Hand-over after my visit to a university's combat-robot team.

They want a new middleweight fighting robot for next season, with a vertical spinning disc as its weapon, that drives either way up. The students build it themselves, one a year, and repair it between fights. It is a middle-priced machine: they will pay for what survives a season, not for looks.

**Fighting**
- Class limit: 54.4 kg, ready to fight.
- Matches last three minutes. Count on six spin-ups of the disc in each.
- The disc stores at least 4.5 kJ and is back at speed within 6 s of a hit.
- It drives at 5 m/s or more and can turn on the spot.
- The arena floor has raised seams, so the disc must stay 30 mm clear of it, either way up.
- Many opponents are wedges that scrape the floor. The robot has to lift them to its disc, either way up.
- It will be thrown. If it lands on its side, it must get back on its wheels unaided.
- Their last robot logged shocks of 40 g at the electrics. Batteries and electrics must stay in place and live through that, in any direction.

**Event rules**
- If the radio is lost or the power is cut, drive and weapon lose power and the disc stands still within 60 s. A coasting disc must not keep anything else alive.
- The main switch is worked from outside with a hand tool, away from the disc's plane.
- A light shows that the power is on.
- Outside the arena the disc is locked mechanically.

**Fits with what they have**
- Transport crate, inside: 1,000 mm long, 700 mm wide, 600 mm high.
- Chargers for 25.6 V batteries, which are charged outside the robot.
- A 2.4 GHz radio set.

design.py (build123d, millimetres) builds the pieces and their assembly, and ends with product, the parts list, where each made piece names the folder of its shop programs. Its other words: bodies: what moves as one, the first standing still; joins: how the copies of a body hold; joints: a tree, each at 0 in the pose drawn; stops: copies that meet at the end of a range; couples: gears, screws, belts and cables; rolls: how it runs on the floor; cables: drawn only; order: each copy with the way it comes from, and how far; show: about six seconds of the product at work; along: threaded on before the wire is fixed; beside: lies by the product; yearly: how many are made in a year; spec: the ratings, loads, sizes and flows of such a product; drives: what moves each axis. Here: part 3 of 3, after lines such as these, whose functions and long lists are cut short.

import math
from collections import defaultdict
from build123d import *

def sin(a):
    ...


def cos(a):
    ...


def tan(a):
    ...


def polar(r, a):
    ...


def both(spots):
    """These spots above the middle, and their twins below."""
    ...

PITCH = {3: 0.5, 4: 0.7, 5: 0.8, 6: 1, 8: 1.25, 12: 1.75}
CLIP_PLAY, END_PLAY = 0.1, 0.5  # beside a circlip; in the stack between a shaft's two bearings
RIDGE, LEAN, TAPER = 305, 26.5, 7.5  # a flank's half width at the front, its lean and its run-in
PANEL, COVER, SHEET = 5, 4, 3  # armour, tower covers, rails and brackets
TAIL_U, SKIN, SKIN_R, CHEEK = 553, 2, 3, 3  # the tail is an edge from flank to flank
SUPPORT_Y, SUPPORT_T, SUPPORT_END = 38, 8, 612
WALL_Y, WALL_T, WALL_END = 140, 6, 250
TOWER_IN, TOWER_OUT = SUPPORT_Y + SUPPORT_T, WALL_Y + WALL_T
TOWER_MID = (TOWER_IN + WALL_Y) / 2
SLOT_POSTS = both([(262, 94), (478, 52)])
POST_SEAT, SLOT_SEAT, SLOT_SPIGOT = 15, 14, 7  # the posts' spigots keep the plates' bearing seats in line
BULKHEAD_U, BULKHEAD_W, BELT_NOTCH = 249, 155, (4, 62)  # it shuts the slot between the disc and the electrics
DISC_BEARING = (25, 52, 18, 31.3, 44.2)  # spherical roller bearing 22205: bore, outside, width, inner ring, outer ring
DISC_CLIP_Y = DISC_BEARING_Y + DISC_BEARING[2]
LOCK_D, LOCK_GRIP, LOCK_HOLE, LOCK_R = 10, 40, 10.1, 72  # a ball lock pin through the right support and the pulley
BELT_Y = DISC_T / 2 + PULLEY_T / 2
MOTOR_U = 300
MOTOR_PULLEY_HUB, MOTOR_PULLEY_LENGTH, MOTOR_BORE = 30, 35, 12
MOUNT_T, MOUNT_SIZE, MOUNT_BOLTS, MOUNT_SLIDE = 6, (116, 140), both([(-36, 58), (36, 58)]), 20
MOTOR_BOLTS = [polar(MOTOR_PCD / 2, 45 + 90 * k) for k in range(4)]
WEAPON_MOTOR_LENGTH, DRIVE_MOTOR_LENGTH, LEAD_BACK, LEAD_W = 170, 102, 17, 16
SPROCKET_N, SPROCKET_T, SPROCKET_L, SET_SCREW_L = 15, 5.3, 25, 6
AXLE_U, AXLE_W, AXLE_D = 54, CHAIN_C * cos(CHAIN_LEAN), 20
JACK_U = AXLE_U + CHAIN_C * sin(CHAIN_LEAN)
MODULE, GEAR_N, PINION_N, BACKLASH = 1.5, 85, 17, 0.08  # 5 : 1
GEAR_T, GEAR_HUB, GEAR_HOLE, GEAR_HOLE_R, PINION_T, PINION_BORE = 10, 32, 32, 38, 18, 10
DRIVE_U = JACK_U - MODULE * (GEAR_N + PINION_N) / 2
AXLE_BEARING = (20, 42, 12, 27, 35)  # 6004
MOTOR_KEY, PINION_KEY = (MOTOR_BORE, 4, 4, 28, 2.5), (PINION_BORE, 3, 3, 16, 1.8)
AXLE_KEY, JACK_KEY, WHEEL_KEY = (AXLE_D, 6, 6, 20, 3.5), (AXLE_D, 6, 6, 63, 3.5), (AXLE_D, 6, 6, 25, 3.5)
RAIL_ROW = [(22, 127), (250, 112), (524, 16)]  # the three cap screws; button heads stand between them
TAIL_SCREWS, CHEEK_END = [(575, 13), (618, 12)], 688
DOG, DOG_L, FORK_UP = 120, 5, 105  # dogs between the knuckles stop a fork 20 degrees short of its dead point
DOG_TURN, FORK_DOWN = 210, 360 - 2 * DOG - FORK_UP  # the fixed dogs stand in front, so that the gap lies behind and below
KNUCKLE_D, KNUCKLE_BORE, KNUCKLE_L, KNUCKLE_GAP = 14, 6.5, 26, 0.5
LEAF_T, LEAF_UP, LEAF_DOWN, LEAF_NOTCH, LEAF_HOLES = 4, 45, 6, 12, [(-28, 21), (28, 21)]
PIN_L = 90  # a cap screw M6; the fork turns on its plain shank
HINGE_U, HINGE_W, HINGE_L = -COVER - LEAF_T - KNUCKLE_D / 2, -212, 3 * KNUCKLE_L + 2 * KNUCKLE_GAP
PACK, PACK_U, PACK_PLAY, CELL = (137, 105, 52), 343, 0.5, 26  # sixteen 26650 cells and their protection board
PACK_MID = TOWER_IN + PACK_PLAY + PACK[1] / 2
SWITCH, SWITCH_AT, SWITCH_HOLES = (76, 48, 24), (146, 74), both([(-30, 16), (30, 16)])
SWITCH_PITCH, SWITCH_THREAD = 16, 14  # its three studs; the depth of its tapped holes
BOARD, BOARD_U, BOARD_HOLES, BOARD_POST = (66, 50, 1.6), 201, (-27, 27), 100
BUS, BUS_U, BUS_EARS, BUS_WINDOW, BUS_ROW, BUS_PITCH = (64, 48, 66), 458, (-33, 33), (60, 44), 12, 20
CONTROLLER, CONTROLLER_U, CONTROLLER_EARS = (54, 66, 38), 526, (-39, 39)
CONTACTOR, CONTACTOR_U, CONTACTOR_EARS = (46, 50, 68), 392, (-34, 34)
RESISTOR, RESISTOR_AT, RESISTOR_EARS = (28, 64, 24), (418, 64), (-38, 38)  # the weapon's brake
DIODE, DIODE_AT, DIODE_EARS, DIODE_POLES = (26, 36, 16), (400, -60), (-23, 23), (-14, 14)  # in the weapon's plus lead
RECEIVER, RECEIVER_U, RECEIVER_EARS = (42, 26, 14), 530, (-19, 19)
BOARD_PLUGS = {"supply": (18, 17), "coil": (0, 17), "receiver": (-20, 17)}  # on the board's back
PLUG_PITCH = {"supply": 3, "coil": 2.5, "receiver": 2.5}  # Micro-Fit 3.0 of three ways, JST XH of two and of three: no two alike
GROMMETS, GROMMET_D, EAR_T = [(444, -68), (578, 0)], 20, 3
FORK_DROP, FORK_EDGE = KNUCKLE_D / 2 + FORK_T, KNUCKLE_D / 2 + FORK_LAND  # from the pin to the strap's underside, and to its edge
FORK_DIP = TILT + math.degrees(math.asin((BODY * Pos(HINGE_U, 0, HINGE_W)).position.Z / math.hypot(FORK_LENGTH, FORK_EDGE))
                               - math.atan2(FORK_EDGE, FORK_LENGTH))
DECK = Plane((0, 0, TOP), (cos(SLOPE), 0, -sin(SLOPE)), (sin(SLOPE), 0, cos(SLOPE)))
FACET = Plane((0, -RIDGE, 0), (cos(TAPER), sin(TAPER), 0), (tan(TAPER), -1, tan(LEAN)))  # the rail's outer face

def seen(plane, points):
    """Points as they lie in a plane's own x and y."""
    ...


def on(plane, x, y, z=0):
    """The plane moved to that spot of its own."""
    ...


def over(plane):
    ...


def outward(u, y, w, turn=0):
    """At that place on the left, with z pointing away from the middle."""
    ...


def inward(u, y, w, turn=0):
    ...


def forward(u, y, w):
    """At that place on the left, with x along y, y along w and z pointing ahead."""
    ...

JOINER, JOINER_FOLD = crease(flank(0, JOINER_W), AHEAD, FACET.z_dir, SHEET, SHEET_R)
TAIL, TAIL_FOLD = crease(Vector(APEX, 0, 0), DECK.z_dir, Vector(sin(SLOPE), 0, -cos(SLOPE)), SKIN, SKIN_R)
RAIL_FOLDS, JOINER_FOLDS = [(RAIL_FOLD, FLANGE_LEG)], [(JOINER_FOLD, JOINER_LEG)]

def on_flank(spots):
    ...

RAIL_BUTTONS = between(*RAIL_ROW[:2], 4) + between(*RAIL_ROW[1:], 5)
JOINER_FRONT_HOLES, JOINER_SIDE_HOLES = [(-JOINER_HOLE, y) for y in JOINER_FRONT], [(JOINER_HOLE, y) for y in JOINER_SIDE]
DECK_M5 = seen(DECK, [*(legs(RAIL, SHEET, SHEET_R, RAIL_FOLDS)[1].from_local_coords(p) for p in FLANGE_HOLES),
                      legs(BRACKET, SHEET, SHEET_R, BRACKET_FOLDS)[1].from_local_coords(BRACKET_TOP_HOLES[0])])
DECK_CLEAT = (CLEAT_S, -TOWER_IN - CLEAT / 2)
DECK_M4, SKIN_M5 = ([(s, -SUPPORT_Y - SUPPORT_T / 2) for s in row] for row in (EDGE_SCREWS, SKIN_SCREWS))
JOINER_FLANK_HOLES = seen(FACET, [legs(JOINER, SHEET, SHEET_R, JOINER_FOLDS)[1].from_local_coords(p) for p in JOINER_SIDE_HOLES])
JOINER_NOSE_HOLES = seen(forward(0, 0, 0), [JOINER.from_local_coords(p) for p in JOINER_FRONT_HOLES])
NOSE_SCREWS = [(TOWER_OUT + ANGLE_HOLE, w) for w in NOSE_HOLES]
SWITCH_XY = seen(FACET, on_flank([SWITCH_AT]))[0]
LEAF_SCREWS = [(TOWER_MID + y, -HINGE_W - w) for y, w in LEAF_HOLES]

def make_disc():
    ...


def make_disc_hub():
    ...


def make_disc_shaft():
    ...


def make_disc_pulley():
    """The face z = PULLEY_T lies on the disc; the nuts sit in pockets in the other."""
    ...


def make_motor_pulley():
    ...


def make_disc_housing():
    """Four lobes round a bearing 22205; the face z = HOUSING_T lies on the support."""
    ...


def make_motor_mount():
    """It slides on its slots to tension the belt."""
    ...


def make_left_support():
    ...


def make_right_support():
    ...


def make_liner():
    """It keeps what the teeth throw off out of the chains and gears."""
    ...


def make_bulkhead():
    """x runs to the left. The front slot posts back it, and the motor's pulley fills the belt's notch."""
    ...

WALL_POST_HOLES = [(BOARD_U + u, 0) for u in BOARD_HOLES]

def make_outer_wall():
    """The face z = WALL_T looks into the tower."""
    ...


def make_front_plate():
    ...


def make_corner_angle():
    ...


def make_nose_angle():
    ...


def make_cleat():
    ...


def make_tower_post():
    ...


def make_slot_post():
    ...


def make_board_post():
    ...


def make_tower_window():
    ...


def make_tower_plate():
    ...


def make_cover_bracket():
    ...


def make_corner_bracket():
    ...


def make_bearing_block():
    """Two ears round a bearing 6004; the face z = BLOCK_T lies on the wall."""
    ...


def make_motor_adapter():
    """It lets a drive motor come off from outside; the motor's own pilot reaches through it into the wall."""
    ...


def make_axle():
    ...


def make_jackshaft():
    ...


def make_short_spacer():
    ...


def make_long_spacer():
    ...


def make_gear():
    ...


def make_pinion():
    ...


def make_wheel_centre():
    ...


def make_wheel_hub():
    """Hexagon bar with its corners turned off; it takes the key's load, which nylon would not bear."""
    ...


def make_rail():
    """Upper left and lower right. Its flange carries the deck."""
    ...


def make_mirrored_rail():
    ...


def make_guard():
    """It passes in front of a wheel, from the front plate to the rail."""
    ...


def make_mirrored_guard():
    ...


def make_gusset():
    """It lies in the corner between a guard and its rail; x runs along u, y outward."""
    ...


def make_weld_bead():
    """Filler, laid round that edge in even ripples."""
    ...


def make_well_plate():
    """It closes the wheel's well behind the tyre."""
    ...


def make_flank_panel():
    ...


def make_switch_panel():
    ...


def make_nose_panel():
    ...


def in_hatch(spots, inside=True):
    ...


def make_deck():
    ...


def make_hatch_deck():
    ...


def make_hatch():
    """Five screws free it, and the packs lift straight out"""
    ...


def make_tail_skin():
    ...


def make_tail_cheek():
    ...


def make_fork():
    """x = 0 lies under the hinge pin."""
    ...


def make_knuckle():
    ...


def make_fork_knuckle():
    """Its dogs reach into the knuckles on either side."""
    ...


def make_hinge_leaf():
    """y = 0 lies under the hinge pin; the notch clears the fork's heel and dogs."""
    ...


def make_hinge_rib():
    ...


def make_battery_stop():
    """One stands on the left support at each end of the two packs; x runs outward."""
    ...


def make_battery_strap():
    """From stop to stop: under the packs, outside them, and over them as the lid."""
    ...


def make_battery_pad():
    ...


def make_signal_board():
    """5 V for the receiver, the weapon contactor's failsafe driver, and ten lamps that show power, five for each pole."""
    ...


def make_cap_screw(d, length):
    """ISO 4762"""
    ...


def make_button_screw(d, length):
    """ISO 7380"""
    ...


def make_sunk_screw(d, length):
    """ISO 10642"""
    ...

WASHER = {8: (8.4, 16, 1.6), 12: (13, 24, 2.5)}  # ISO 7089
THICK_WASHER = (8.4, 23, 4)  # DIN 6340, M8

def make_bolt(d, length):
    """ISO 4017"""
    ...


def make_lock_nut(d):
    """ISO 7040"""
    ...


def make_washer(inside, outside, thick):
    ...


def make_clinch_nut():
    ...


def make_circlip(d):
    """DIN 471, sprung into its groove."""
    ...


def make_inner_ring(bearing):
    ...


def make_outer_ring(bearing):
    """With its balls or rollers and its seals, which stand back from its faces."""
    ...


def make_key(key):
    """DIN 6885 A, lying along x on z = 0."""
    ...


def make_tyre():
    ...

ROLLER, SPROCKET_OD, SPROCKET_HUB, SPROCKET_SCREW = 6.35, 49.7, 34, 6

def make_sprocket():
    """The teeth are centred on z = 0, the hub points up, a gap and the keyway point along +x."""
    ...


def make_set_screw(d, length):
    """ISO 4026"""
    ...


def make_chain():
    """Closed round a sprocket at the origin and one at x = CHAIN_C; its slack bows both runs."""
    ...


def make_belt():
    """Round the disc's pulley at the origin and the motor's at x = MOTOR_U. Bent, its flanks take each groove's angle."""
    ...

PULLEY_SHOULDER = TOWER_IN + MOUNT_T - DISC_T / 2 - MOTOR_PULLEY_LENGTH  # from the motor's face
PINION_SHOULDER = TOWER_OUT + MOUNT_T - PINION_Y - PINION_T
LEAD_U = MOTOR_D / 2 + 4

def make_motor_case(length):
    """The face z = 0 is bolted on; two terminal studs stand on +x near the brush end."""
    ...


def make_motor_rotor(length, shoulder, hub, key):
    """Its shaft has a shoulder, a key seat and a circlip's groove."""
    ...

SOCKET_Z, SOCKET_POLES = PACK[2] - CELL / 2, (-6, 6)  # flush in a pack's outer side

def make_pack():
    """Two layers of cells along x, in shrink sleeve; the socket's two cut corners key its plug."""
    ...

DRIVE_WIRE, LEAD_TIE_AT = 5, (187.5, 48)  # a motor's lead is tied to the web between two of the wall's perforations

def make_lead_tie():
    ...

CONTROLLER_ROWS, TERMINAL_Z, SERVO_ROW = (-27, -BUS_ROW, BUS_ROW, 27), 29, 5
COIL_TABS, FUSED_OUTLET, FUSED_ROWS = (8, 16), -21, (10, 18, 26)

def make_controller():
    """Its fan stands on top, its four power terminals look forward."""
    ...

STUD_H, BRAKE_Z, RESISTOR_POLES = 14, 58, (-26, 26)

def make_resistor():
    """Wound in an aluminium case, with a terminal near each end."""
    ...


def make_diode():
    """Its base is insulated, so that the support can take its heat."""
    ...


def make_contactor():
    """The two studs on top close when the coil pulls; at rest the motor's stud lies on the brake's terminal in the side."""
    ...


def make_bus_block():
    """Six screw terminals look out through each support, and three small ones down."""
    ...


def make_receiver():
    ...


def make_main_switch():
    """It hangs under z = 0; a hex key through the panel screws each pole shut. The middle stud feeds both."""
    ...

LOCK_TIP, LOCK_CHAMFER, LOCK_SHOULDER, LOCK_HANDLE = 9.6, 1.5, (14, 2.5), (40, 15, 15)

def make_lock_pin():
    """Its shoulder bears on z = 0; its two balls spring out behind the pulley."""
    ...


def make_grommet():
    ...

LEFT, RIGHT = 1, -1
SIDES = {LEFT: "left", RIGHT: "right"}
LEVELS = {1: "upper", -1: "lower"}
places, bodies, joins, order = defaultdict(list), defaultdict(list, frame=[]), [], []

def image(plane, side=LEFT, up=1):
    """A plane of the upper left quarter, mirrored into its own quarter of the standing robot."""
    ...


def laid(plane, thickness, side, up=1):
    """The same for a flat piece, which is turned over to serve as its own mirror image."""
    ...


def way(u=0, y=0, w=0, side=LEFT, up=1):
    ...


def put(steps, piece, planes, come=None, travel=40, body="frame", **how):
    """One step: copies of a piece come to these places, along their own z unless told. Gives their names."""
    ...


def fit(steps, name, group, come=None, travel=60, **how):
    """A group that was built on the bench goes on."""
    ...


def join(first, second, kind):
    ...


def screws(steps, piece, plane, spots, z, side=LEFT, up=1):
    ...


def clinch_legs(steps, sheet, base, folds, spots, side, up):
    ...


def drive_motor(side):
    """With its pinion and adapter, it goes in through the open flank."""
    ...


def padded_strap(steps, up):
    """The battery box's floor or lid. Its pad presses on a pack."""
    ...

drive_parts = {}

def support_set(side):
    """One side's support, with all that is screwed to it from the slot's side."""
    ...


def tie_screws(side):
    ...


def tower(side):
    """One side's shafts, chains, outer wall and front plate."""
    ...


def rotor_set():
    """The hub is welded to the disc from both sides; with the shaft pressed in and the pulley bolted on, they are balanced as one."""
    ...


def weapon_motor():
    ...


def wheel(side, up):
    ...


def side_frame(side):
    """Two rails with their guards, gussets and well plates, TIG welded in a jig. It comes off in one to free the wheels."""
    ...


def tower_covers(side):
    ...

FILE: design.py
def fork(steps, side):
    """The outer knuckles are TIG welded to the leaf, the middle one to the strap."""
    name, ahead, out = SIDES[side], way(u=-1), way(y=1, side=side)
    body, start, step = f"{name} fork", TOWER_MID - HINGE_L / 2, KNUCKLE_L + KNUCKLE_GAP
    hinge, arm = [], []
    leaf = put(hinge, "Hinge leaf", laid(forward(-COVER, TOWER_MID, HINGE_W), LEAF_T, side))
    join(leaf, put(hinge, "Hinge rib", laid(outward(-COVER - LEAF_T, TOWER_MID - LEAF_T / 2, HINGE_W + LEAF_NOTCH + 1, 90), LEAF_T, side),
                   ahead), "weld")
    ends = (outward(HINGE_U, start, HINGE_W, DOG_TURN), inward(HINGE_U, start + HINGE_L, HINGE_W, DOG_TURN))
    fixed = put(hinge, "Knuckle", [image(end, side) for end in ends], ahead)
    join(leaf, fixed, "weld")
    top = Plane((HINGE_U, -TOWER_MID, HINGE_W), (-cos(FORK_DIP), 0, -sin(FORK_DIP)), (-sin(FORK_DIP), 0, cos(FORK_DIP)))
    strap = put(arm, "Fork", image(top.offset(-FORK_DROP), side), body=body)
    middle = outward(HINGE_U, start + step - DOG_L, HINGE_W, DOG_TURN + DOG + FORK_UP)
    moving = put(arm, "Fork knuckle", image(middle, side), image(top).z_dir, body=body)
    join(strap, moving, "weld")
    fit(hinge, body + " arm", arm, -ahead, 130)
    put(hinge, "Hinge pin", image(outward(HINGE_U, start + HINGE_L, HINGE_W), side), out, 100)
    put(hinge, "Hinge nut", image(inward(HINGE_U, start, HINGE_W), side))
    fit(steps, f"{name} hinge", hinge, ahead)
    screws(steps, "Leaf screw", forward(-COVER - LEAF_T, 0, 0), LEAF_SCREWS, 0, side, -1)
    put(steps, "Hinge nut", [image(over(forward(0, y, w)), side, -1) for y, w in LEAF_SCREWS])
    return moving + fixed[:1]


def armour(side):
    name, steps, face = SIDES[side], [], forward(-PANEL, 0, 0)
    put(steps, "Nose panel", laid(forward(0, 0, 0), PANEL, side))
    for up in LEVELS:
        group = []
        corner = put(group, "Corner bracket", image(JOINER, side, up))
        clinch_legs(group, corner, JOINER, JOINER_FOLDS, (JOINER_FRONT_HOLES, JOINER_SIDE_HOLES), side, up)
        fit(steps, f"{name} {LEVELS[up]} corner", group, way(u=1))
    screws(steps, "Panel screw", face, both(JOINER_NOSE_HOLES), 0, side)
    fit(order, f"{name} nose", steps, way(u=-1), 90)
    screws(order, "Panel screw", face, NOSE_SCREWS, 0, side)
    for up in LEVELS:
        out = image(FACET, side, up).z_dir
        if (side, up) == (LEFT, 1):
            steps = []
            put(steps, "Switch panel", image(FACET))
            put(steps, "Main switch", image(on(FACET, *SWITCH_XY)), -out)
            screws(steps, "Switch screw", on(FACET, *SWITCH_XY), SWITCH_HOLES, PANEL)
            fit(order, "switch and panel", steps, out)
        else:
            put(order, "Flank panel", laid(FACET, PANEL, side, up), out)
        screws(order, "Panel screw", FACET, seen(FACET, on_flank(RAIL_ROW)) + JOINER_FLANK_HOLES, PANEL, side, up)
        screws(order, "Rail screw", FACET, seen(FACET, on_flank(RAIL_BUTTONS)), PANEL, side, up)


def tail():
    """Four cheeks TIG welded into the skin. It is screwed to both supports, and ties the rails' ends to them."""
    steps = []
    skin = put(steps, "Tail skin", image(TAIL))
    for side in SIDES:
        cheeks = [put(steps, "Tail cheek", laid(FACET, CHEEK, side, up), way(u=-1, y=0.2, side=side), 150)[0] for up in LEVELS]
        join(skin, cheeks, "weld")
        join(cheeks[:1], cheeks[1:], "weld")
    fit(order, "tail", steps, way(u=1), 150)
    for side in SIDES:
        for up in LEVELS:
            screws(order, "Tail screw", FACET, seen(FACET, on_flank(TAIL_SCREWS)), CHEEK, side, up)
    for up in LEVELS:
        screws(order, "Skin screw", DECK, both(SKIN_M5), 0, up=up)


def decks():
    for up, piece in ((1, "Hatch deck"), (-1, "Deck")):
        put(order, piece, image(DECK.offset(-PANEL), up=up))
        for screw, spots in (("Rail screw", DECK_M5), ("Deck screw", [DECK_CLEAT]), ("Edge screw", DECK_M4)):
            screws(order, screw, DECK, in_hatch(both(spots), False) if up > 0 else both(spots), 0, up=up)


def batteries():
    """Both packs drop into their box through the hatch, the lower one turned over; they come out the same way to be charged."""
    for up in (-1, 1):
        put(order, "Battery pack", image(Plane((PACK_U, -PACK_MID, 0), (up, 0, 0), (0, 0, up))), way(w=1), 220)
    padded_strap(order, 1)
    put(order, "Hatch", image(DECK.offset(-PANEL)))
    screws(order, "Rail screw", DECK, in_hatch(DECK_M5), 0)
    screws(order, "Edge screw", DECK, in_hatch(DECK_M4), 0)


def lock_pin():
    """The weapon lock is drawn out once the robot is armed, and lies on the floor to its right"""
    reach = LOCK_GRIP + LOCK_TIP - LOCK_CHAMFER
    lean = math.degrees(math.atan2((LOCK_HANDLE[1] - LOCK_D) / 2, reach + LOCK_SHOULDER[1]))
    lying = Plane((MOTOR_U, RIDGE, LOCK_D / 2 * cos(lean) + reach * sin(lean)), (0, 1, 0), (cos(lean), 0, sin(lean)))
    return put(order, "Lock pin", lying, Vector(0, 1, 0))


order += support_set(LEFT)
put(order, "Distribution block", image(inward(BUS_U, SUPPORT_Y, 0)))
screws(order, "Unit screw", inward(BUS_U, SUPPORT_Y, 0), [(0, w) for w in BUS_EARS], EAR_T)
put(order, "Receiver", image(inward(RECEIVER_U, SUPPORT_Y, 0)))
screws(order, "Receiver screw", inward(RECEIVER_U, SUPPORT_Y, 0), [(0, w) for w in RECEIVER_EARS], EAR_T)
put(order, "Slot post", [image(inward(u, SUPPORT_Y + SLOT_SPIGOT, w)) for u, w in SLOT_POSTS])
tie_screws(LEFT)

put(order, "Bulkhead", image(forward(BULKHEAD_U + SHEET, 0, 0)), way(y=-1))
# The shaft's axis is still open at both ends: a sleeve and a draw bolt pull each bearing on by its inner ring.
disc_steps, disc_shaft = rotor_set()
fit(order, "disc set", disc_steps, way(y=-1), 80)
put(order, "Belt", image(outward(0, BELT_Y, 0), RIGHT), in_place="wound")  # endless: it is looped on before the slot is shut
fit(order, "right support set", support_set(RIGHT), way(y=-1), 80)
tie_screws(RIGHT)
for side in SIDES:
    join(disc_shaft, drive_parts[side]["disc_ring"], "press")
    join(disc_shaft, put(order, "Disc circlip", image(outward(0, DISC_CLIP_Y + CLIP_PLAY, 0), side), body="disc"), "snap")
fit(order, "weapon motor", weapon_motor(), way(y=-1), 80)
screws(order, "Mount washer", outward(MOTOR_U, TOWER_IN + MOUNT_T, 0), MOUNT_BOLTS, 0, RIGHT)
screws(order, "Mount screw", outward(MOTOR_U, TOWER_IN + MOUNT_T, 0), MOUNT_BOLTS, WASHER[8][2], RIGHT)
put(order, "Contactor", image(outward(CONTACTOR_U, TOWER_IN, 0), RIGHT))
screws(order, "Contactor screw", outward(CONTACTOR_U, TOWER_IN, 0), [(0, w) for w in CONTACTOR_EARS], EAR_T, RIGHT)
brake = outward(RESISTOR_AT[0], TOWER_IN, RESISTOR_AT[1], 90)
put(order, "Brake resistor", image(brake, RIGHT))
screws(order, "Unit screw", brake, [(0, y) for y in RESISTOR_EARS], EAR_T, RIGHT)
valve = outward(DIODE_AT[0], TOWER_IN, DIODE_AT[1], 90)
put(order, "Weapon diode", image(valve, RIGHT))
screws(order, "Unit screw", valve, [(0, y) for y in DIODE_EARS], EAR_T, RIGHT)
for side in SIDES:
    tower(side)
tyres = {(side, up): wheel(side, up) for side in SIDES for up in LEVELS}
for side in SIDES:
    tower_covers(side)
    side_frame(side)
    drive_motor(side)
put(order, "Signal board", image(outward(BOARD_U, TOWER_OUT + BOARD_POST, 0)), travel=90)
screws(order, "Unit screw", outward(0, TOWER_OUT + BOARD_POST, 0), WALL_POST_HOLES, BOARD[2])
for side in SIDES:
    armour(side)
tail()
decks()
batteries()
beside = lock_pin()


def copies(name, piece):
    return [place.location * piece for place in places[name]]


if __name__ == "__main__":
    assembly = Compound(children=[
        *copies("Disc", make_disc()),  # Disc
        *copies("Disc hub", make_disc_hub()),  # Disc hub
        *copies("Disc shaft", make_disc_shaft()),  # Disc shaft
        *copies("Disc pulley", make_disc_pulley()),  # Disc pulley
        *copies("Motor pulley", make_motor_pulley()),  # Motor pulley
        *copies("Disc housing", make_disc_housing()),  # Disc housing
        *copies("Motor mount", make_motor_mount()),  # Motor mount
        *copies("Left support", make_left_support()),  # Left support
        *copies("Right support", make_right_support()),  # Right support
        *copies("Liner", make_liner()),  # Liner
        *copies("Bulkhead", make_bulkhead()),  # Bulkhead
        *copies("Outer wall", make_outer_wall()),  # Outer wall
        *copies("Front plate", make_front_plate()),  # Front plate
        *copies("Corner angle", make_corner_angle()),  # Corner angle
        *copies("Nose angle", make_nose_angle()),  # Nose angle
        *copies("Cleat", make_cleat()),  # Cleat
        *copies("Tower post", make_tower_post()),  # Tower post
        *copies("Slot post", make_slot_post()),  # Slot post
        *copies("Board post", make_board_post()),  # Board post
        *copies("Tower window", make_tower_window()),  # Tower window
        *copies("Tower plate", make_tower_plate()),  # Tower plate
        *copies("Cover bracket", make_cover_bracket()),  # Cover bracket
        *copies("Corner bracket", make_corner_bracket()),  # Corner bracket
        *copies("Bearing block", make_bearing_block()),  # Bearing block
        *copies("Motor adapter", make_motor_adapter()),  # Motor adapter
        *copies("Axle", make_axle()),  # Axle
        *copies("Jackshaft", make_jackshaft()),  # Jackshaft
        *copies("Short spacer", make_short_spacer()),  # Short spacer
        *copies("Long spacer", make_long_spacer()),  # Long spacer
        *copies("Gear", make_gear()),  # Gear
        *copies("Pinion", make_pinion()),  # Pinion
        *copies("Wheel centre", make_wheel_centre()),  # Wheel centre
        *copies("Wheel hub", make_wheel_hub()),  # Wheel hub
        *copies("Rail", make_rail()),  # Rail
        *copies("Mirrored rail", make_mirrored_rail()),  # Mirrored rail
        *copies("Guard", make_guard()),  # Guard
        *copies("Mirrored guard", make_mirrored_guard()),  # Mirrored guard
        *copies("Gusset", make_gusset()),  # Gusset
        *copies("Well plate", make_well_plate()),  # Well plate
        *copies("Flank panel", make_flank_panel()),  # Flank panel
        *copies("Switch panel", make_switch_panel()),  # Switch panel
        *copies("Nose panel", make_nose_panel()),  # Nose panel
        *copies("Deck", make_deck()),  # Deck
        *copies("Hatch deck", make_hatch_deck()),  # Hatch deck
        *copies("Hatch", make_hatch()),  # Hatch
        *copies("Tail skin", make_tail_skin()),  # Tail skin
        *copies("Tail cheek", make_tail_cheek()),  # Tail cheek
        *copies("Fork", make_fork()),  # Fork
        *copies("Knuckle", make_knuckle()),  # Knuckle
        *copies("Fork knuckle", make_fork_knuckle()),  # Fork knuckle
        *copies("Hinge leaf", make_hinge_leaf()),  # Hinge leaf
        *copies("Hinge rib", make_hinge_rib()),  # Hinge rib
        *copies("Battery stop", make_battery_stop()),  # Battery stop
        *copies("Battery strap", make_battery_strap()),  # Battery strap
        *copies("Battery pad", make_battery_pad()),  # Battery pad
        *copies("Signal board", make_signal_board()),  # Signal board
        *copies("Housing bolt", make_sunk_screw(8, 30)),  # Housing bolt
        *copies("Disc bolt", make_bolt(12, 40)),  # Disc bolt
        *copies("Block screw", make_cap_screw(6, 20)),  # Block screw
        *copies("Support screw", make_button_screw(6, 14)),  # Support screw
        *copies("Corner screw", make_cap_screw(6, 14)),  # Corner screw
        *copies("Wall screw", make_button_screw(6, 16)),  # Wall screw
        *copies("Angle screw", make_button_screw(6, 12)),  # Angle screw
        *copies("Cleat screw", make_sunk_screw(5, 20)),  # Cleat screw
        *copies("Front screw", make_cap_screw(6, 10)),  # Front screw
        *copies("Guard screw", make_cap_screw(6, 14)),  # Guard screw
        *copies("Tie screw", make_cap_screw(8, 25)),  # Tie screw
        *copies("Adapter screw", make_cap_screw(6, 12)),  # Adapter screw
        *copies("Motor screw", make_sunk_screw(6, 16)),  # Motor screw
        *copies("Mount screw", make_cap_screw(8, 16)),  # Mount screw
        *copies("Cover screw", make_cap_screw(5, 12)),  # Cover screw
        *copies("Panel screw", make_cap_screw(5, 12)),  # Panel screw
        *copies("Rail screw", make_button_screw(5, 12)),  # Rail screw
        *copies("Deck screw", make_button_screw(5, 16)),  # Deck screw
        *copies("Edge screw", make_button_screw(4, 16)),  # Edge screw
        *copies("Tail screw", make_button_screw(5, 10)),  # Tail screw
        *copies("Skin screw", make_button_screw(5, 12)),  # Skin screw
        *copies("Strap screw", make_button_screw(5, 12)),  # Strap screw
        *copies("Liner screw", make_button_screw(4, 8)),  # Liner screw
        *copies("Leaf screw", make_cap_screw(6, 16)),  # Leaf screw
        *copies("Hinge pin", make_cap_screw(6, PIN_L)),  # Hinge pin
        *copies("Unit screw", make_cap_screw(4, 10)),  # Unit screw
        *copies("Post screw", make_cap_screw(4, 16)),  # Post screw
        *copies("Switch screw", make_cap_screw(6, 16)),  # Switch screw
        *copies("Contactor screw", make_cap_screw(5, 10)),  # Contactor screw
        *copies("Receiver screw", make_cap_screw(3, 10)),  # Receiver screw
        *copies("Housing nut", make_lock_nut(8)),  # Housing nut
        *copies("Disc nut", make_lock_nut(12)),  # Disc nut
        *copies("Wheel nut", make_lock_nut(12)),  # Wheel nut
        *copies("Hinge nut", make_lock_nut(6)),  # Hinge nut
        *copies("Clinch nut", make_clinch_nut()),  # Clinch nut
        *copies("Housing washer", make_washer(*WASHER[8])),  # Housing washer
        *copies("Mount washer", make_washer(*WASHER[8])),  # Mount washer
        *copies("Disc washer", make_washer(*WASHER[12])),  # Disc washer
        *copies("Wheel washer", make_washer(*WASHER[12])),  # Wheel washer
        *copies("Tie washer", make_washer(*THICK_WASHER)),  # Tie washer
        *copies("Disc circlip", make_circlip(DISC_BEARING[0])),  # Disc circlip
        *copies("Pulley circlip", make_circlip(MOTOR_BORE)),  # Pulley circlip
        *copies("Pinion circlip", make_circlip(PINION_BORE)),  # Pinion circlip
        *copies("Disc bearing outer ring", make_outer_ring(DISC_BEARING)),  # Disc bearing outer ring
        *copies("Disc bearing inner ring", make_inner_ring(DISC_BEARING)),  # Disc bearing inner ring
        *copies("Axle bearing outer ring", make_outer_ring(AXLE_BEARING)),  # Axle bearing outer ring
        *copies("Axle bearing inner ring", make_inner_ring(AXLE_BEARING)),  # Axle bearing inner ring
        *copies("Motor key", make_key(MOTOR_KEY)),  # Motor key
        *copies("Pinion key", make_key(PINION_KEY)),  # Pinion key
        *copies("Sprocket key", make_key(AXLE_KEY)),  # Sprocket key
        *copies("Jackshaft key", make_key(JACK_KEY)),  # Jackshaft key
        *copies("Wheel key", make_key(WHEEL_KEY)),  # Wheel key
        *copies("Tyre", make_tyre()),  # Tyre
        *copies("Sprocket", make_sprocket()),  # Sprocket
        *copies("Sprocket screw", make_set_screw(SPROCKET_SCREW, SET_SCREW_L)),  # Sprocket screw
        *copies("Chain", make_chain()),  # Chain
        *copies("Belt", make_belt()),  # Belt
        *copies("Weapon motor case", make_motor_case(WEAPON_MOTOR_LENGTH)),  # Weapon motor case
        *copies("Weapon motor rotor", make_motor_rotor(WEAPON_MOTOR_LENGTH, PULLEY_SHOULDER, MOTOR_PULLEY_LENGTH, MOTOR_KEY)),  # Weapon motor rotor
        *copies("Drive motor case", make_motor_case(DRIVE_MOTOR_LENGTH)),  # Drive motor case
        *copies("Drive motor rotor", make_motor_rotor(DRIVE_MOTOR_LENGTH, PINION_SHOULDER, PINION_T, PINION_KEY)),  # Drive motor rotor
        *copies("Battery pack", make_pack()),  # Battery pack
        *copies("Lead tie", make_lead_tie()),  # Lead tie
        *copies("Speed controller", make_controller()),  # Speed controller
        *copies("Contactor", make_contactor()),  # Contactor
        *copies("Brake resistor", make_resistor()),  # Brake resistor
        *copies("Weapon diode", make_diode()),  # Weapon diode
        *copies("Distribution block", make_bus_block()),  # Distribution block
        *copies("Receiver", make_receiver()),  # Receiver
        *copies("Main switch", make_main_switch()),  # Main switch
        *copies("Grommet", make_grommet()),  # Grommet
        *copies("Weld bead", make_weld_bead()),  # Weld bead
        *copies("Lock pin", make_lock_pin()),  # Lock pin
    ])


# ---- Wiring
# 25.6 V main rail: two packs in parallel, 9.2 Ah, each with a fuse link and a keyed plug, feed the main switch's middle stud.
#   130 A running, which with six spin-ups is 7.3 Ah a match; 436 A with all three motors stalled, of the packs' 480 A for 10 s.
#   One pole cuts drives, radio and the contactor's coil, which stops everything; the other cuts the weapon, even with welded contacts.
# Drive motors, 25 A running: a 60 A fuse and a reversing controller with a fan each; yellow and green leads of 10 AWG.
#   The controllers limit driving to 35 A and braking, which friction helps, to 28 A, so that the robot does not tip onto its disc.
# Weapon motor, 80 A running and 366 A at the start: a slow 125 A fuse, which bears a spin-up and opens within 10 s on a jam,
#   a diode, which keeps a coasting disc from feeding anything else, and the contactor in its plus lead; 6 AWG.
#   Dropped out, the contactor lays the motor on the brake resistor: the disc stands in 25 s.
# Contactor coil, 0.44 A: the transistor on the signal board, which drops out when the radio is lost.
# Lamps: five on the drive's pole, behind the signal board's 2 A fuse; five on the weapon's, ahead of the diode, behind another.
# 5 V rail, 0.1 A: the signal board's regulator, behind a 2 A fuse in the block, for its own chip and the receiver.
#   Three-core leads bring the pulses to the board and the controllers.
WEAPON_WIRE, POWER_WIRE, BRAKE_WIRE, SERVO_WIRE, THIN_WIRE, WIRE_BEND = 7, 6, 4, 3, 1.6, 3.2
BUS_FRONT, BUS_BACK, BUS_RIGHT = BUS_U - BUS_PITCH, BUS_U + BUS_PITCH, BUS[2] - SUPPORT_Y
SOCKET_Y, PACK_LANE = PACK_MID + PACK[1] / 2, 182
TERMINAL_U, TERMINAL_Y = CONTROLLER_U - CONTROLLER[0] / 2, TOWER_IN + TERMINAL_Z
MOTOR_LANE, SIGNAL_LANE, TAIL_LANE, GROMMET_AT = (162, 54), 197, GROMMETS[1][0], GROMMETS[0]
cables = []


def lead(d, colour, corners, side=LEFT):
    """A wire along these corners (u, y, w), each of them rounded."""
    points = [image(outward(*corner), side).origin for corner in corners]
    ways = [(b - a).normalized() for a, b in zip(points, points[1:])]
    through = [(points[0], ways[0])]
    for point, a, b in zip(points[1:], ways, ways[1:]):
        back = WIRE_BEND * d * tan(a.get_angle(b) / 2)
        through += [(point - a * back, a), (point + b * back, b)]
    cables.append({"d": d, "finish": f"{colour} plastic", "through": [["frame", *stop] for stop in through + [(points[-1], ways[-1])]]})


def switch_stud(row):
    """Its end, and a point in line with it."""
    return [(p.X, -p.Y, p.Z) for p in (on(FACET, *SWITCH_XY).from_local_coords((SWITCH[0] / 2 + x, row * SWITCH_PITCH, -SWITCH[2] / 2 - 2))
                                       for x in (8, 38))]


def from_board(plug, pin, drop):
    """From a plug on the board's back, so many pitches off its middle, along the packs and in through the left grommet."""
    u, w = BOARD_U + BOARD_PLUGS[plug][0] + pin * PLUG_PITCH[plug], BOARD_PLUGS[plug][1]
    y, lane = TOWER_OUT + BOARD_POST, GROMMET_AT[1] + drop
    return [(u, y, w), (u, SIGNAL_LANE, w), (u - BOARD_PLUGS[plug][0] / 4, SIGNAL_LANE, lane), (GROMMET_AT[0], SIGNAL_LANE, lane)]


for up, terminal, bypass, lane in ((1, BUS_FRONT, (206, 60), 0), (-1, BUS_U, (212, 40), -14)):
    (plus, minus), w = (PACK_U + up * u for u in SOCKET_POLES), up * SOCKET_Z
    lead(POWER_WIRE, "red", [(plus, SOCKET_Y, w), (plus, bypass[0] - 8, w), (270, *bypass), *switch_stud(0)[::-1]])
    lead(POWER_WIRE, "black", [(minus, SOCKET_Y, w), (minus, PACK_LANE, w), (minus + 30, PACK_LANE, lane), (terminal, PACK_LANE, lane),
                               (terminal, 110, -BUS_ROW), (terminal, SUPPORT_Y, -BUS_ROW)])
lead(POWER_WIRE, "red", [*switch_stud(1), (BUS_U, 208, BUS_ROW), (BUS_U, SUPPORT_Y, BUS_ROW)])
lead(WEAPON_WIRE, "red", [*switch_stud(-1), (BUS_FRONT, 204, BUS_ROW), (BUS_FRONT, SUPPORT_Y, BUS_ROW)])
for side, block in ((LEFT, SUPPORT_Y), (RIGHT, BUS_RIGHT)):
    stud_u, stud_y = DRIVE_U + LEAD_U, TOWER_OUT + MOUNT_T + DRIVE_MOTOR_LENGTH - LEAD_BACK
    for up, supply, motor in ((1, "red", "yellow"), (-1, "black", "green")):
        row, (y, w) = up * CONTROLLER_ROWS[-1], (MOTOR_LANE[0], up * MOTOR_LANE[1])
        lead(DRIVE_WIRE, supply, [(BUS_BACK, block, up * BUS_ROW), (BUS_BACK, TERMINAL_Y, up * BUS_ROW),
                                  (TERMINAL_U, TERMINAL_Y, up * BUS_ROW)], side)
        tied = [(LEAD_TIE_AT[0] + u, TOWER_OUT + DRIVE_WIRE / 2, up * LEAD_TIE_AT[1]) for u in (20, -24)]
        lead(DRIVE_WIRE, motor, [(TERMINAL_U, TERMINAL_Y, row), (BUS_BACK, TERMINAL_Y, row), (BUS_BACK, y, w), (WALL_END + 20, y, w),
                                 *tied, (stud_u + 24, stud_y, up * LEAD_W), (stud_u, stud_y, up * LEAD_W)], side)
    y, w = SUPPORT_Y - RECEIVER[2] / 2, side * SERVO_ROW
    lead(SERVO_WIRE, "orange", [(RECEIVER_U + RECEIVER[0] / 2, y, w), (TAIL_LANE, y, w), (TAIL_LANE, side * TERMINAL_Y, w),
                                (CONTROLLER_U + CONTROLLER[0] / 2, side * TERMINAL_Y, w)])
stud_u, stud_y, contact_y = MOTOR_U + LEAD_U, TOWER_IN + MOUNT_T + WEAPON_MOTOR_LENGTH - LEAD_BACK, TOWER_IN + CONTACTOR[2] + STUD_H
(cathode, anode), top, w = (DIODE_AT[0] + u for u in DIODE_POLES), TOWER_IN + DIODE[2], DIODE_AT[1]
lead(WEAPON_WIRE, "red", [(BUS_FRONT, BUS_RIGHT, BUS_ROW), (BUS_FRONT, contact_y, BUS_ROW), (anode, contact_y, w), (anode, top, w)], RIGHT)
lead(WEAPON_WIRE, "red", [(cathode, top, w), (cathode - 26, contact_y + 26, w + 5),
                          (CONTACTOR_U, contact_y + 26, BUS_ROW), (CONTACTOR_U, contact_y, BUS_ROW)], RIGHT)
lead(WEAPON_WIRE, "red", [(CONTACTOR_U, contact_y, -BUS_ROW), (CONTACTOR_U, stud_y, -LEAD_W), (stud_u, stud_y, -LEAD_W)], RIGHT)
lead(WEAPON_WIRE, "black", [(stud_u, stud_y, LEAD_W), (BUS_U, stud_y, LEAD_W), (BUS_U, contact_y, -BUS_ROW), (BUS_U, BUS_RIGHT, -BUS_ROW)],
     RIGHT)
(near, far), y, top, w = (RESISTOR_AT[0] + u for u in RESISTOR_POLES), TOWER_IN + BRAKE_Z, TOWER_IN + RESISTOR[2], RESISTOR_AT[1]
lead(BRAKE_WIRE, "yellow", [(CONTACTOR_U, y, CONTACTOR[1] / 2), (near, y, w), (near, top, w)], RIGHT)
lead(BRAKE_WIRE, "black", [(far, top, w), (far, y, w), (BUS_FRONT - 14, y, 2 * BUS_ROW), (BUS_FRONT - 14, y, -BUS_ROW),
                           (BUS_FRONT, top, -BUS_ROW), (BUS_FRONT, BUS_RIGHT, -BUS_ROW)], RIGHT)
lane_u, lane_w = GROMMET_AT
for k, colour in enumerate(("red", "black", "red")):  # the drive's pole, minus, the weapon's pole
    drop, y, u = 1.8 + 2 * k, SUPPORT_Y - FUSED_ROWS[2 - k], BUS_U + FUSED_OUTLET
    lead(THIN_WIRE, colour, from_board("supply", k - 1, drop) + [(lane_u, y, lane_w + drop), (u, y, -BUS[1] / 2 - 8), (u, y, -BUS[1] / 2)])
for k, tab in enumerate(COIL_TABS):
    drop, y, u = 2 * k - 2.2, -TERMINAL_Y, CONTACTOR_U + tab
    lead(THIN_WIRE, "light blue", from_board("coil", k - 0.5, drop) + [(lane_u, y, lane_w + drop),
            (u, y, lane_w + drop), (u, y, -CONTACTOR[1] / 2)])
u = RECEIVER_U - 2 * SERVO_ROW
lead(SERVO_WIRE, "orange", from_board("receiver", 0, -5) + [(lane_u, 26, lane_w - 5), (BUS_U, 10, lane_w - 5), (BUS_U, 4, -33),
                                                            (BUS_BACK + 24, 4, -33), (u, 4, 0), (u, SUPPORT_Y - RECEIVER[2], 0)])


def made(name, material, finish):
    return {name: {"folder": name.lower().replace(" ", "_"), "material": material, "finish": finish}}


def bought(name, sold_as, finish="steel", **more):
    return {name: {"bought": sold_as, "finish": finish, **more}}


def tapped_holes(spots, d, z0, z1):
    return [{"male": False, "d": d, "pitch": PITCH[d], "from": [x, y, z0], "to": [x, y, z1]} for x, y in spots]


def hinge(name, u, y, w, side=LEFT, **more):
    return {"name": name, "type": "hinge", "on": "frame", "moves": name,
            "at": image(outward(u, y, w), side).origin, "axis": [0, 1, 0], **more}


PLATE, BENT, SHAFT, GEAR = "aluminium 6061-T6", "aluminium 5052-H32", "alloy steel 42CrMo4", "case-hardening steel 16MnCr5"
MILD, STRUCTURAL, PURPLE, DARK = "mild steel S235", "structural steel S355", "#9a70cf paint", "blackened steel"
WEAPON_MOTOR = "brushed permanent-magnet DC motor 76 x 170, 24 V, 4900 rpm, 0.046 N m/A, 1800 W"
DRIVE_MOTOR = "brushed permanent-magnet DC motor 76 x 102, 24 V, 3600 rpm, 0.064 N m/A, 600 W"
DISC_BEARING_NAME = "spherical roller bearing 22205 ZZ, 25 x 52 x 18, shielded, static load 44 kN"

product = {
    "name": "Invertible middleweight combat robot with a vertical disc",
    "yearly": 1,
    "pieces": {
        **made("Disc", "wear steel 450 HB", PURPLE),
        **made("Disc hub", STRUCTURAL, PURPLE),
        **made("Disc shaft", SHAFT, "steel"),
        **made("Disc pulley", "PA6", "#e9dfc6 plastic"),
        **made("Motor pulley", PLATE, "aluminium"),
        **made("Disc housing", PLATE, "aluminium"),
        **made("Motor mount", PLATE, "aluminium"),
        **made("Left support", PLATE, "aluminium"),
        **made("Right support", PLATE, "aluminium"),
        **made("Liner", "PC", "clear"),
        **made("Bulkhead", BENT, "aluminium"),
        **made("Outer wall", PLATE, "aluminium"),
        **made("Front plate", PLATE, "aluminium"),
        **made("Corner angle", PLATE, "aluminium"),
        **made("Nose angle", PLATE, "aluminium"),
        **made("Cleat", PLATE, "aluminium"),
        **made("Tower post", PLATE, "aluminium"),
        **made("Slot post", PLATE, "aluminium"),
        **made("Board post", PLATE, "aluminium"),
        **made("Tower window", "PC", "clear"),
        **made("Tower plate", PLATE, "aluminium"),
        **made("Cover bracket", BENT, "aluminium"),
        **made("Corner bracket", BENT, "aluminium"),
        **made("Bearing block", PLATE, "aluminium"),
        **made("Motor adapter", PLATE, "aluminium"),
        **made("Axle", SHAFT, "steel"),
        **made("Jackshaft", SHAFT, "steel"),
        **made("Short spacer", PLATE, "aluminium"),
        **made("Long spacer", PLATE, "aluminium"),
        **made("Gear", GEAR, "steel"),
        **made("Pinion", GEAR, "steel"),
        **made("Wheel centre", "PA6", "white plastic"),
        **made("Wheel hub", PLATE, "aluminium"),
        **made("Rail", BENT, "aluminium"),
        **made("Mirrored rail", BENT, "aluminium"),
        **made("Guard", BENT, "aluminium"),
        **made("Mirrored guard", BENT, "aluminium"),
        **made("Gusset", BENT, "aluminium"),
        **made("Well plate", BENT, "aluminium"),
        **made("Flank panel", "PC", "clear"),
        **made("Switch panel", "PC", "clear"),
        **made("Nose panel", "PC", "clear"),
        **made("Deck", "PC", "clear"),
        **made("Hatch deck", "PC", "clear"),
        **made("Hatch", "PC", "clear"),
        **made("Tail skin", MILD, DARK),
        **made("Tail cheek", MILD, DARK),
        **made("Fork", STRUCTURAL, "brass"),
        **made("Knuckle", MILD, "zinc steel"),
        **made("Fork knuckle", MILD, "zinc steel"),
        **made("Hinge leaf", MILD, "zinc steel"),
        **made("Hinge rib", MILD, "zinc steel"),
        **made("Battery stop", PLATE, "aluminium"),
        **made("Battery strap", PLATE, "aluminium"),
        **made("Battery pad", "rubber", "black rubber"),
        **made("Signal board", "FR4", "#c2a368 plastic"),
        # Every screw without a lock nut carries a nylon locking patch, which does not craze polycarbonate
        **bought("Housing bolt", "ISO10642 M8x30"),
        **bought("Disc bolt", "ISO4017 M12x40"),
        **bought("Block screw", "ISO4762 M6x20"),
        **bought("Support screw", "ISO7380 M6x14"),
        **bought("Corner screw", "ISO4762 M6x14"),
        **bought("Wall screw", "ISO7380 M6x16"),
        **bought("Angle screw", "ISO7380 M6x12"),
        **bought("Cleat screw", "ISO10642 M5x20", DARK),
        **bought("Front screw", "ISO4762 M6x10"),
        **bought("Guard screw", "ISO4762 M6x14"),
        **bought("Tie screw", "ISO4762 M8x25"),
        **bought("Adapter screw", "ISO4762 M6x12"),
        **bought("Motor screw", "ISO10642 M6x16"),
        **bought("Mount screw", "ISO4762 M8x16"),
        **bought("Cover screw", "ISO4762 M5x12", DARK),
        **bought("Panel screw", "ISO4762 M5x12", DARK),
        **bought("Rail screw", "ISO7380 M5x12"),
        **bought("Deck screw", "ISO7380 M5x16"),
        **bought("Edge screw", "ISO7380 M4x16"),
        **bought("Tail screw", "ISO7380 M5x10", DARK),
        **bought("Skin screw", "ISO7380 M5x12", DARK),
        **bought("Strap screw", "ISO7380 M5x12"),
        **bought("Liner screw", "ISO7380 M4x8"),
        **bought("Leaf screw", "ISO4762 M6x16", DARK),
        **bought("Hinge pin", "ISO4762 M6x90"),
        **bought("Unit screw", "ISO4762 M4x10"),
        **bought("Post screw", "ISO4762 M4x16"),
        **bought("Switch screw", "ISO4762 M6x16"),
        **bought("Contactor screw", "ISO4762 M5x10"),
        **bought("Receiver screw", "ISO4762 M3x10"),
        **bought("Housing nut", "ISO7040 M8"),
        **bought("Disc nut", "ISO7040 M12"),
        **bought("Wheel nut", "ISO7040 M12", "#a8824f steel"),
        **bought("Hinge nut", "ISO7040 M6"),
        **bought("Clinch nut", "CLINCH M5"),
        **bought("Housing washer", "ISO7089 M8"),
        **bought("Mount washer", "ISO7089 M8"),
        **bought("Disc washer", "ISO7089 M12"),
        **bought("Wheel washer", "ISO7089 M12"),
        **bought("Tie washer", "thick washer DIN6340 M8, 8.4 x 23 x 4, hardened", DARK, material="steel C45", grams=11),
        **bought("Disc circlip", "shaft circlip DIN 471 25 x 1.2, groove 23.9 x 1.3", DARK, material="spring steel"),
        **bought("Pulley circlip", "shaft circlip DIN 471 12 x 1, groove 11.5 x 1.1", DARK, material="spring steel"),
        **bought("Pinion circlip", "shaft circlip DIN 471 10 x 1, groove 9.6 x 1.1", DARK, material="spring steel"),
        **bought("Disc bearing outer ring", DISC_BEARING_NAME, material="bearing steel 100Cr6", grams=145),
        **bought("Disc bearing inner ring", DISC_BEARING_NAME, material="bearing steel 100Cr6", grams=35),
        **bought("Axle bearing outer ring", "BEARING 6004"),
        **bought("Axle bearing inner ring", "BEARING 6004"),
        **bought("Motor key", "parallel key DIN6885 A 4 x 4 x 28, steel C45", material="steel C45"),
        **bought("Pinion key", "parallel key DIN6885 A 3 x 3 x 16, steel C45", material="steel C45"),
        **bought("Sprocket key", "parallel key DIN6885 A 6 x 6 x 20, steel C45", material="steel C45"),
        **bought("Jackshaft key", "parallel key DIN6885 A 6 x 6 x 63, steel C45", material="steel C45"),
        **bought("Wheel key", "parallel key DIN6885 A 6 x 6 x 25, steel C45", material="steel C45"),
        **bought("Tyre", "polyurethane tyre 150 x 55, bore 104, 70 Shore A", "#d6d2cd plastic", material="TPU", grams=590),
        **bought("Sprocket", "sprocket 06B-1, 15 teeth, bore 20, keyway 6", material="steel C45", grams=141, threads=[
            {"male": False, "d": SPROCKET_SCREW, "pitch": 1, "from": [*polar(SPROCKET_HUB / 2, a), SPROCKET_L / 2],
             "to": [*polar(AXLE_D / 2, a), SPROCKET_L / 2]} for a in (0, 90)]),
        **bought("Sprocket screw", "ISO4026 M6x6", DARK),
        **bought("Chain", "roller chain 06B-1, simplex, 60 pitches", "grey steel", material="steel", grams=234),
        **bought("Belt", "endless polyurethane V-belt with tension cord, section A, pitch length 1030",
                 "#dcc47c plastic", material="TPU", grams=108, flexible=True),
        **bought("Weapon motor case", WEAPON_MOTOR, "black paint", material="steel",
                 grams=2000, threads=tapped_holes(MOTOR_BOLTS, 6, 0, 12)),
        **bought("Weapon motor rotor", WEAPON_MOTOR, material="steel", grams=1100),
        **bought("Drive motor case", DRIVE_MOTOR, "zinc steel", material="steel", grams=1100, threads=tapped_holes(MOTOR_BOLTS, 6, 0, 12)),
        **bought("Drive motor rotor", DRIVE_MOTOR, material="steel", grams=600),
        **bought("Battery pack", "lithium iron phosphate battery pack 8S2P, 25.6 V 4.6 Ah, 140 A, 240 A for 10 s, "
                 "with protection board, thermistor and fuse link 150 A", "#d9d5bf plastic", material="PVC", grams=1250),
        **bought("Lead tie", "nylon cable tie, 3.6 wide and 100 long", "white plastic", material="PA6", grams=0.5),
        **bought("Speed controller", "reversing speed controller 6 to 30 V, 120 A, with fan and current limits set to 35 A driving "
                 "and 28 A braking", "black plastic", material="ABS", grams=115),
        **bought("Contactor", "changeover contactor 200 A, 600 A surge, coil 24 V 10 W", "dark grey plastic", material="PA6-GF30", grams=450),
        **bought("Brake resistor", "aluminium-housed power resistor 0.47 ohm, 100 W, 1000 W for 5 s", "aluminium", material=PLATE, grams=115),
        **bought("Weapon diode", "Schottky diode module with insulated base, 100 V, two of 200 A in parallel", "black plastic",
                 material="PA6-GF30", grams=40),
        **bought("Distribution block", "terminal block 48 V with two plus bars and a minus bar, and slow fuses 125, 60, 60, 2 and 2 A",
                 "grey plastic", material="PA6-GF30", grams=260),
        **bought("Receiver", "radio receiver 2.4 GHz, six channels, failsafe, 5 V 0.1 W", "black plastic", material="ABS", grams=25),
        **bought("Main switch", "two-pole main power switch for a hex key, 48 V, each pole 200 A, 500 A for 10 s", "dark grey plastic",
                 material="acetal (POM)", grams=220, threads=tapped_holes(SWITCH_HOLES, 6, 0, -SWITCH_THREAD)),
        **bought("Grommet", "push-in sleeve grommet with flange and bead, 20 x 15 x 12", "black rubber", material="rubber", grams=2),
        **bought("Weld bead", "TIG filler rod AlMg5, 2.4 mm, as laid", "aluminium", material=BENT, grams=2.5),
        **bought("Lock pin", "ball lock pin 10 x 40, T handle, stainless, 43 kN double shear", material="stainless steel 304", grams=48),
    },
    "bodies": bodies,
    "joins": joins,
    "joints": [
        hinge("disc", 0, 0, 0),
        hinge("weapon rotor", MOTOR_U, TOWER_IN, 0, RIGHT),
        *[hinge(f"{name} {level} wheel", AXLE_U, TOWER_MID, up * AXLE_W, side)
          for side, name in SIDES.items() for up, level in LEVELS.items()],
        *[hinge(f"{name} jackshaft", JACK_U, TOWER_MID, 0, side) for side, name in SIDES.items()],
        *[hinge(f"{name} rotor", DRIVE_U, TOWER_OUT, 0, side) for side, name in SIDES.items()],
        # A fork lies on the floor at 0, and drops to its lower stop only with the nose in the air.
        *[hinge(f"{name} fork", HINGE_U, TOWER_MID, HINGE_W, side, range=[-FORK_DOWN, FORK_UP], holds_by="load")
          for side, name in SIDES.items()],
    ],
    "stops": [{"joint": f"{name} fork", "at": end, "between": drive_parts[side]["dogs"]}
              for side, name in SIDES.items() for end in (-FORK_DOWN, FORK_UP)],
    "couples": [
        {"follows": "weapon rotor", "drive": "disc", "between": ["Motor pulley-1", "Disc pulley-1"], "belt": "Belt-1"},
        *[couple for name, p in ((SIDES[side], drive_parts[side]) for side in SIDES) for couple in (
            {"follows": f"{name} jackshaft", "drive": f"{name} lower wheel",
             "between": [p["drivers"][-1], p["driven"][-1]], "belt": p["chains"][-1]},
            {"follows": f"{name} upper wheel", "drive": f"{name} jackshaft",
             "between": [p["driven"][1], p["drivers"][1]], "belt": p["chains"][1]},
            {"follows": f"{name} rotor", "drive": f"{name} jackshaft", "ratio": -GEAR_N / PINION_N, "between": [p["pinion"], p["gear"]]})],
    ],
    # Disc: 80 A running and 366 A at the start through 2 : 1, 2350 rpm. Wheels: 25 A and 35 A through 5 : 1, 720 rpm.
    "drives": [
        {"joint": "disc", "by": ["Weapon motor case-1", "Weapon motor rotor-1"], "rated": 6.6, "peak": 31, "speed": 14100},
        *[{"joint": f"{name} lower wheel", "by": drive_parts[side]["motor"], "rated": 6.8, "peak": 9.7, "speed": 4320}
          for side, name in SIDES.items()],
    ],
    "rolls": {"along": [-1, 0, 0], "wheels": [[f"{name} lower wheel", tyres[side, -1]] for side, name in SIDES.items()]},
    "beside": beside,
    "cables": cables,
    "order": order,
    "show": [
        {"move": {"disc": 360}, "seconds": 1.2},
        {"move": {"disc": 1800, "roll": 500}, "seconds": 2, "steady": True},
        # The forks have no drive: a hit throws them up to their stops, and they fall back.
        {"move": {"disc": 2520, "left fork": FORK_UP, "right fork": FORK_UP}, "seconds": 1, "steady": True},
        {"move": {"disc": 3600, "left fork": 0, "right fork": 0, "roll": 0}, "seconds": 1.8},
    ],
    "spec": {
        "grams": 54100,
        "volts": 25.6,
        "run_hours": 0.05,  # one match of three minutes
        # The wheels' gearing is rated for a motor's full 120 A, should a limit be set wrongly.
        "loads": [{"joint": "disc", "newton_metres": 31},
                  *[{"joint": f"{name} lower wheel", "newton_metres": 34} for name in SIDES.values()]],
    },
}
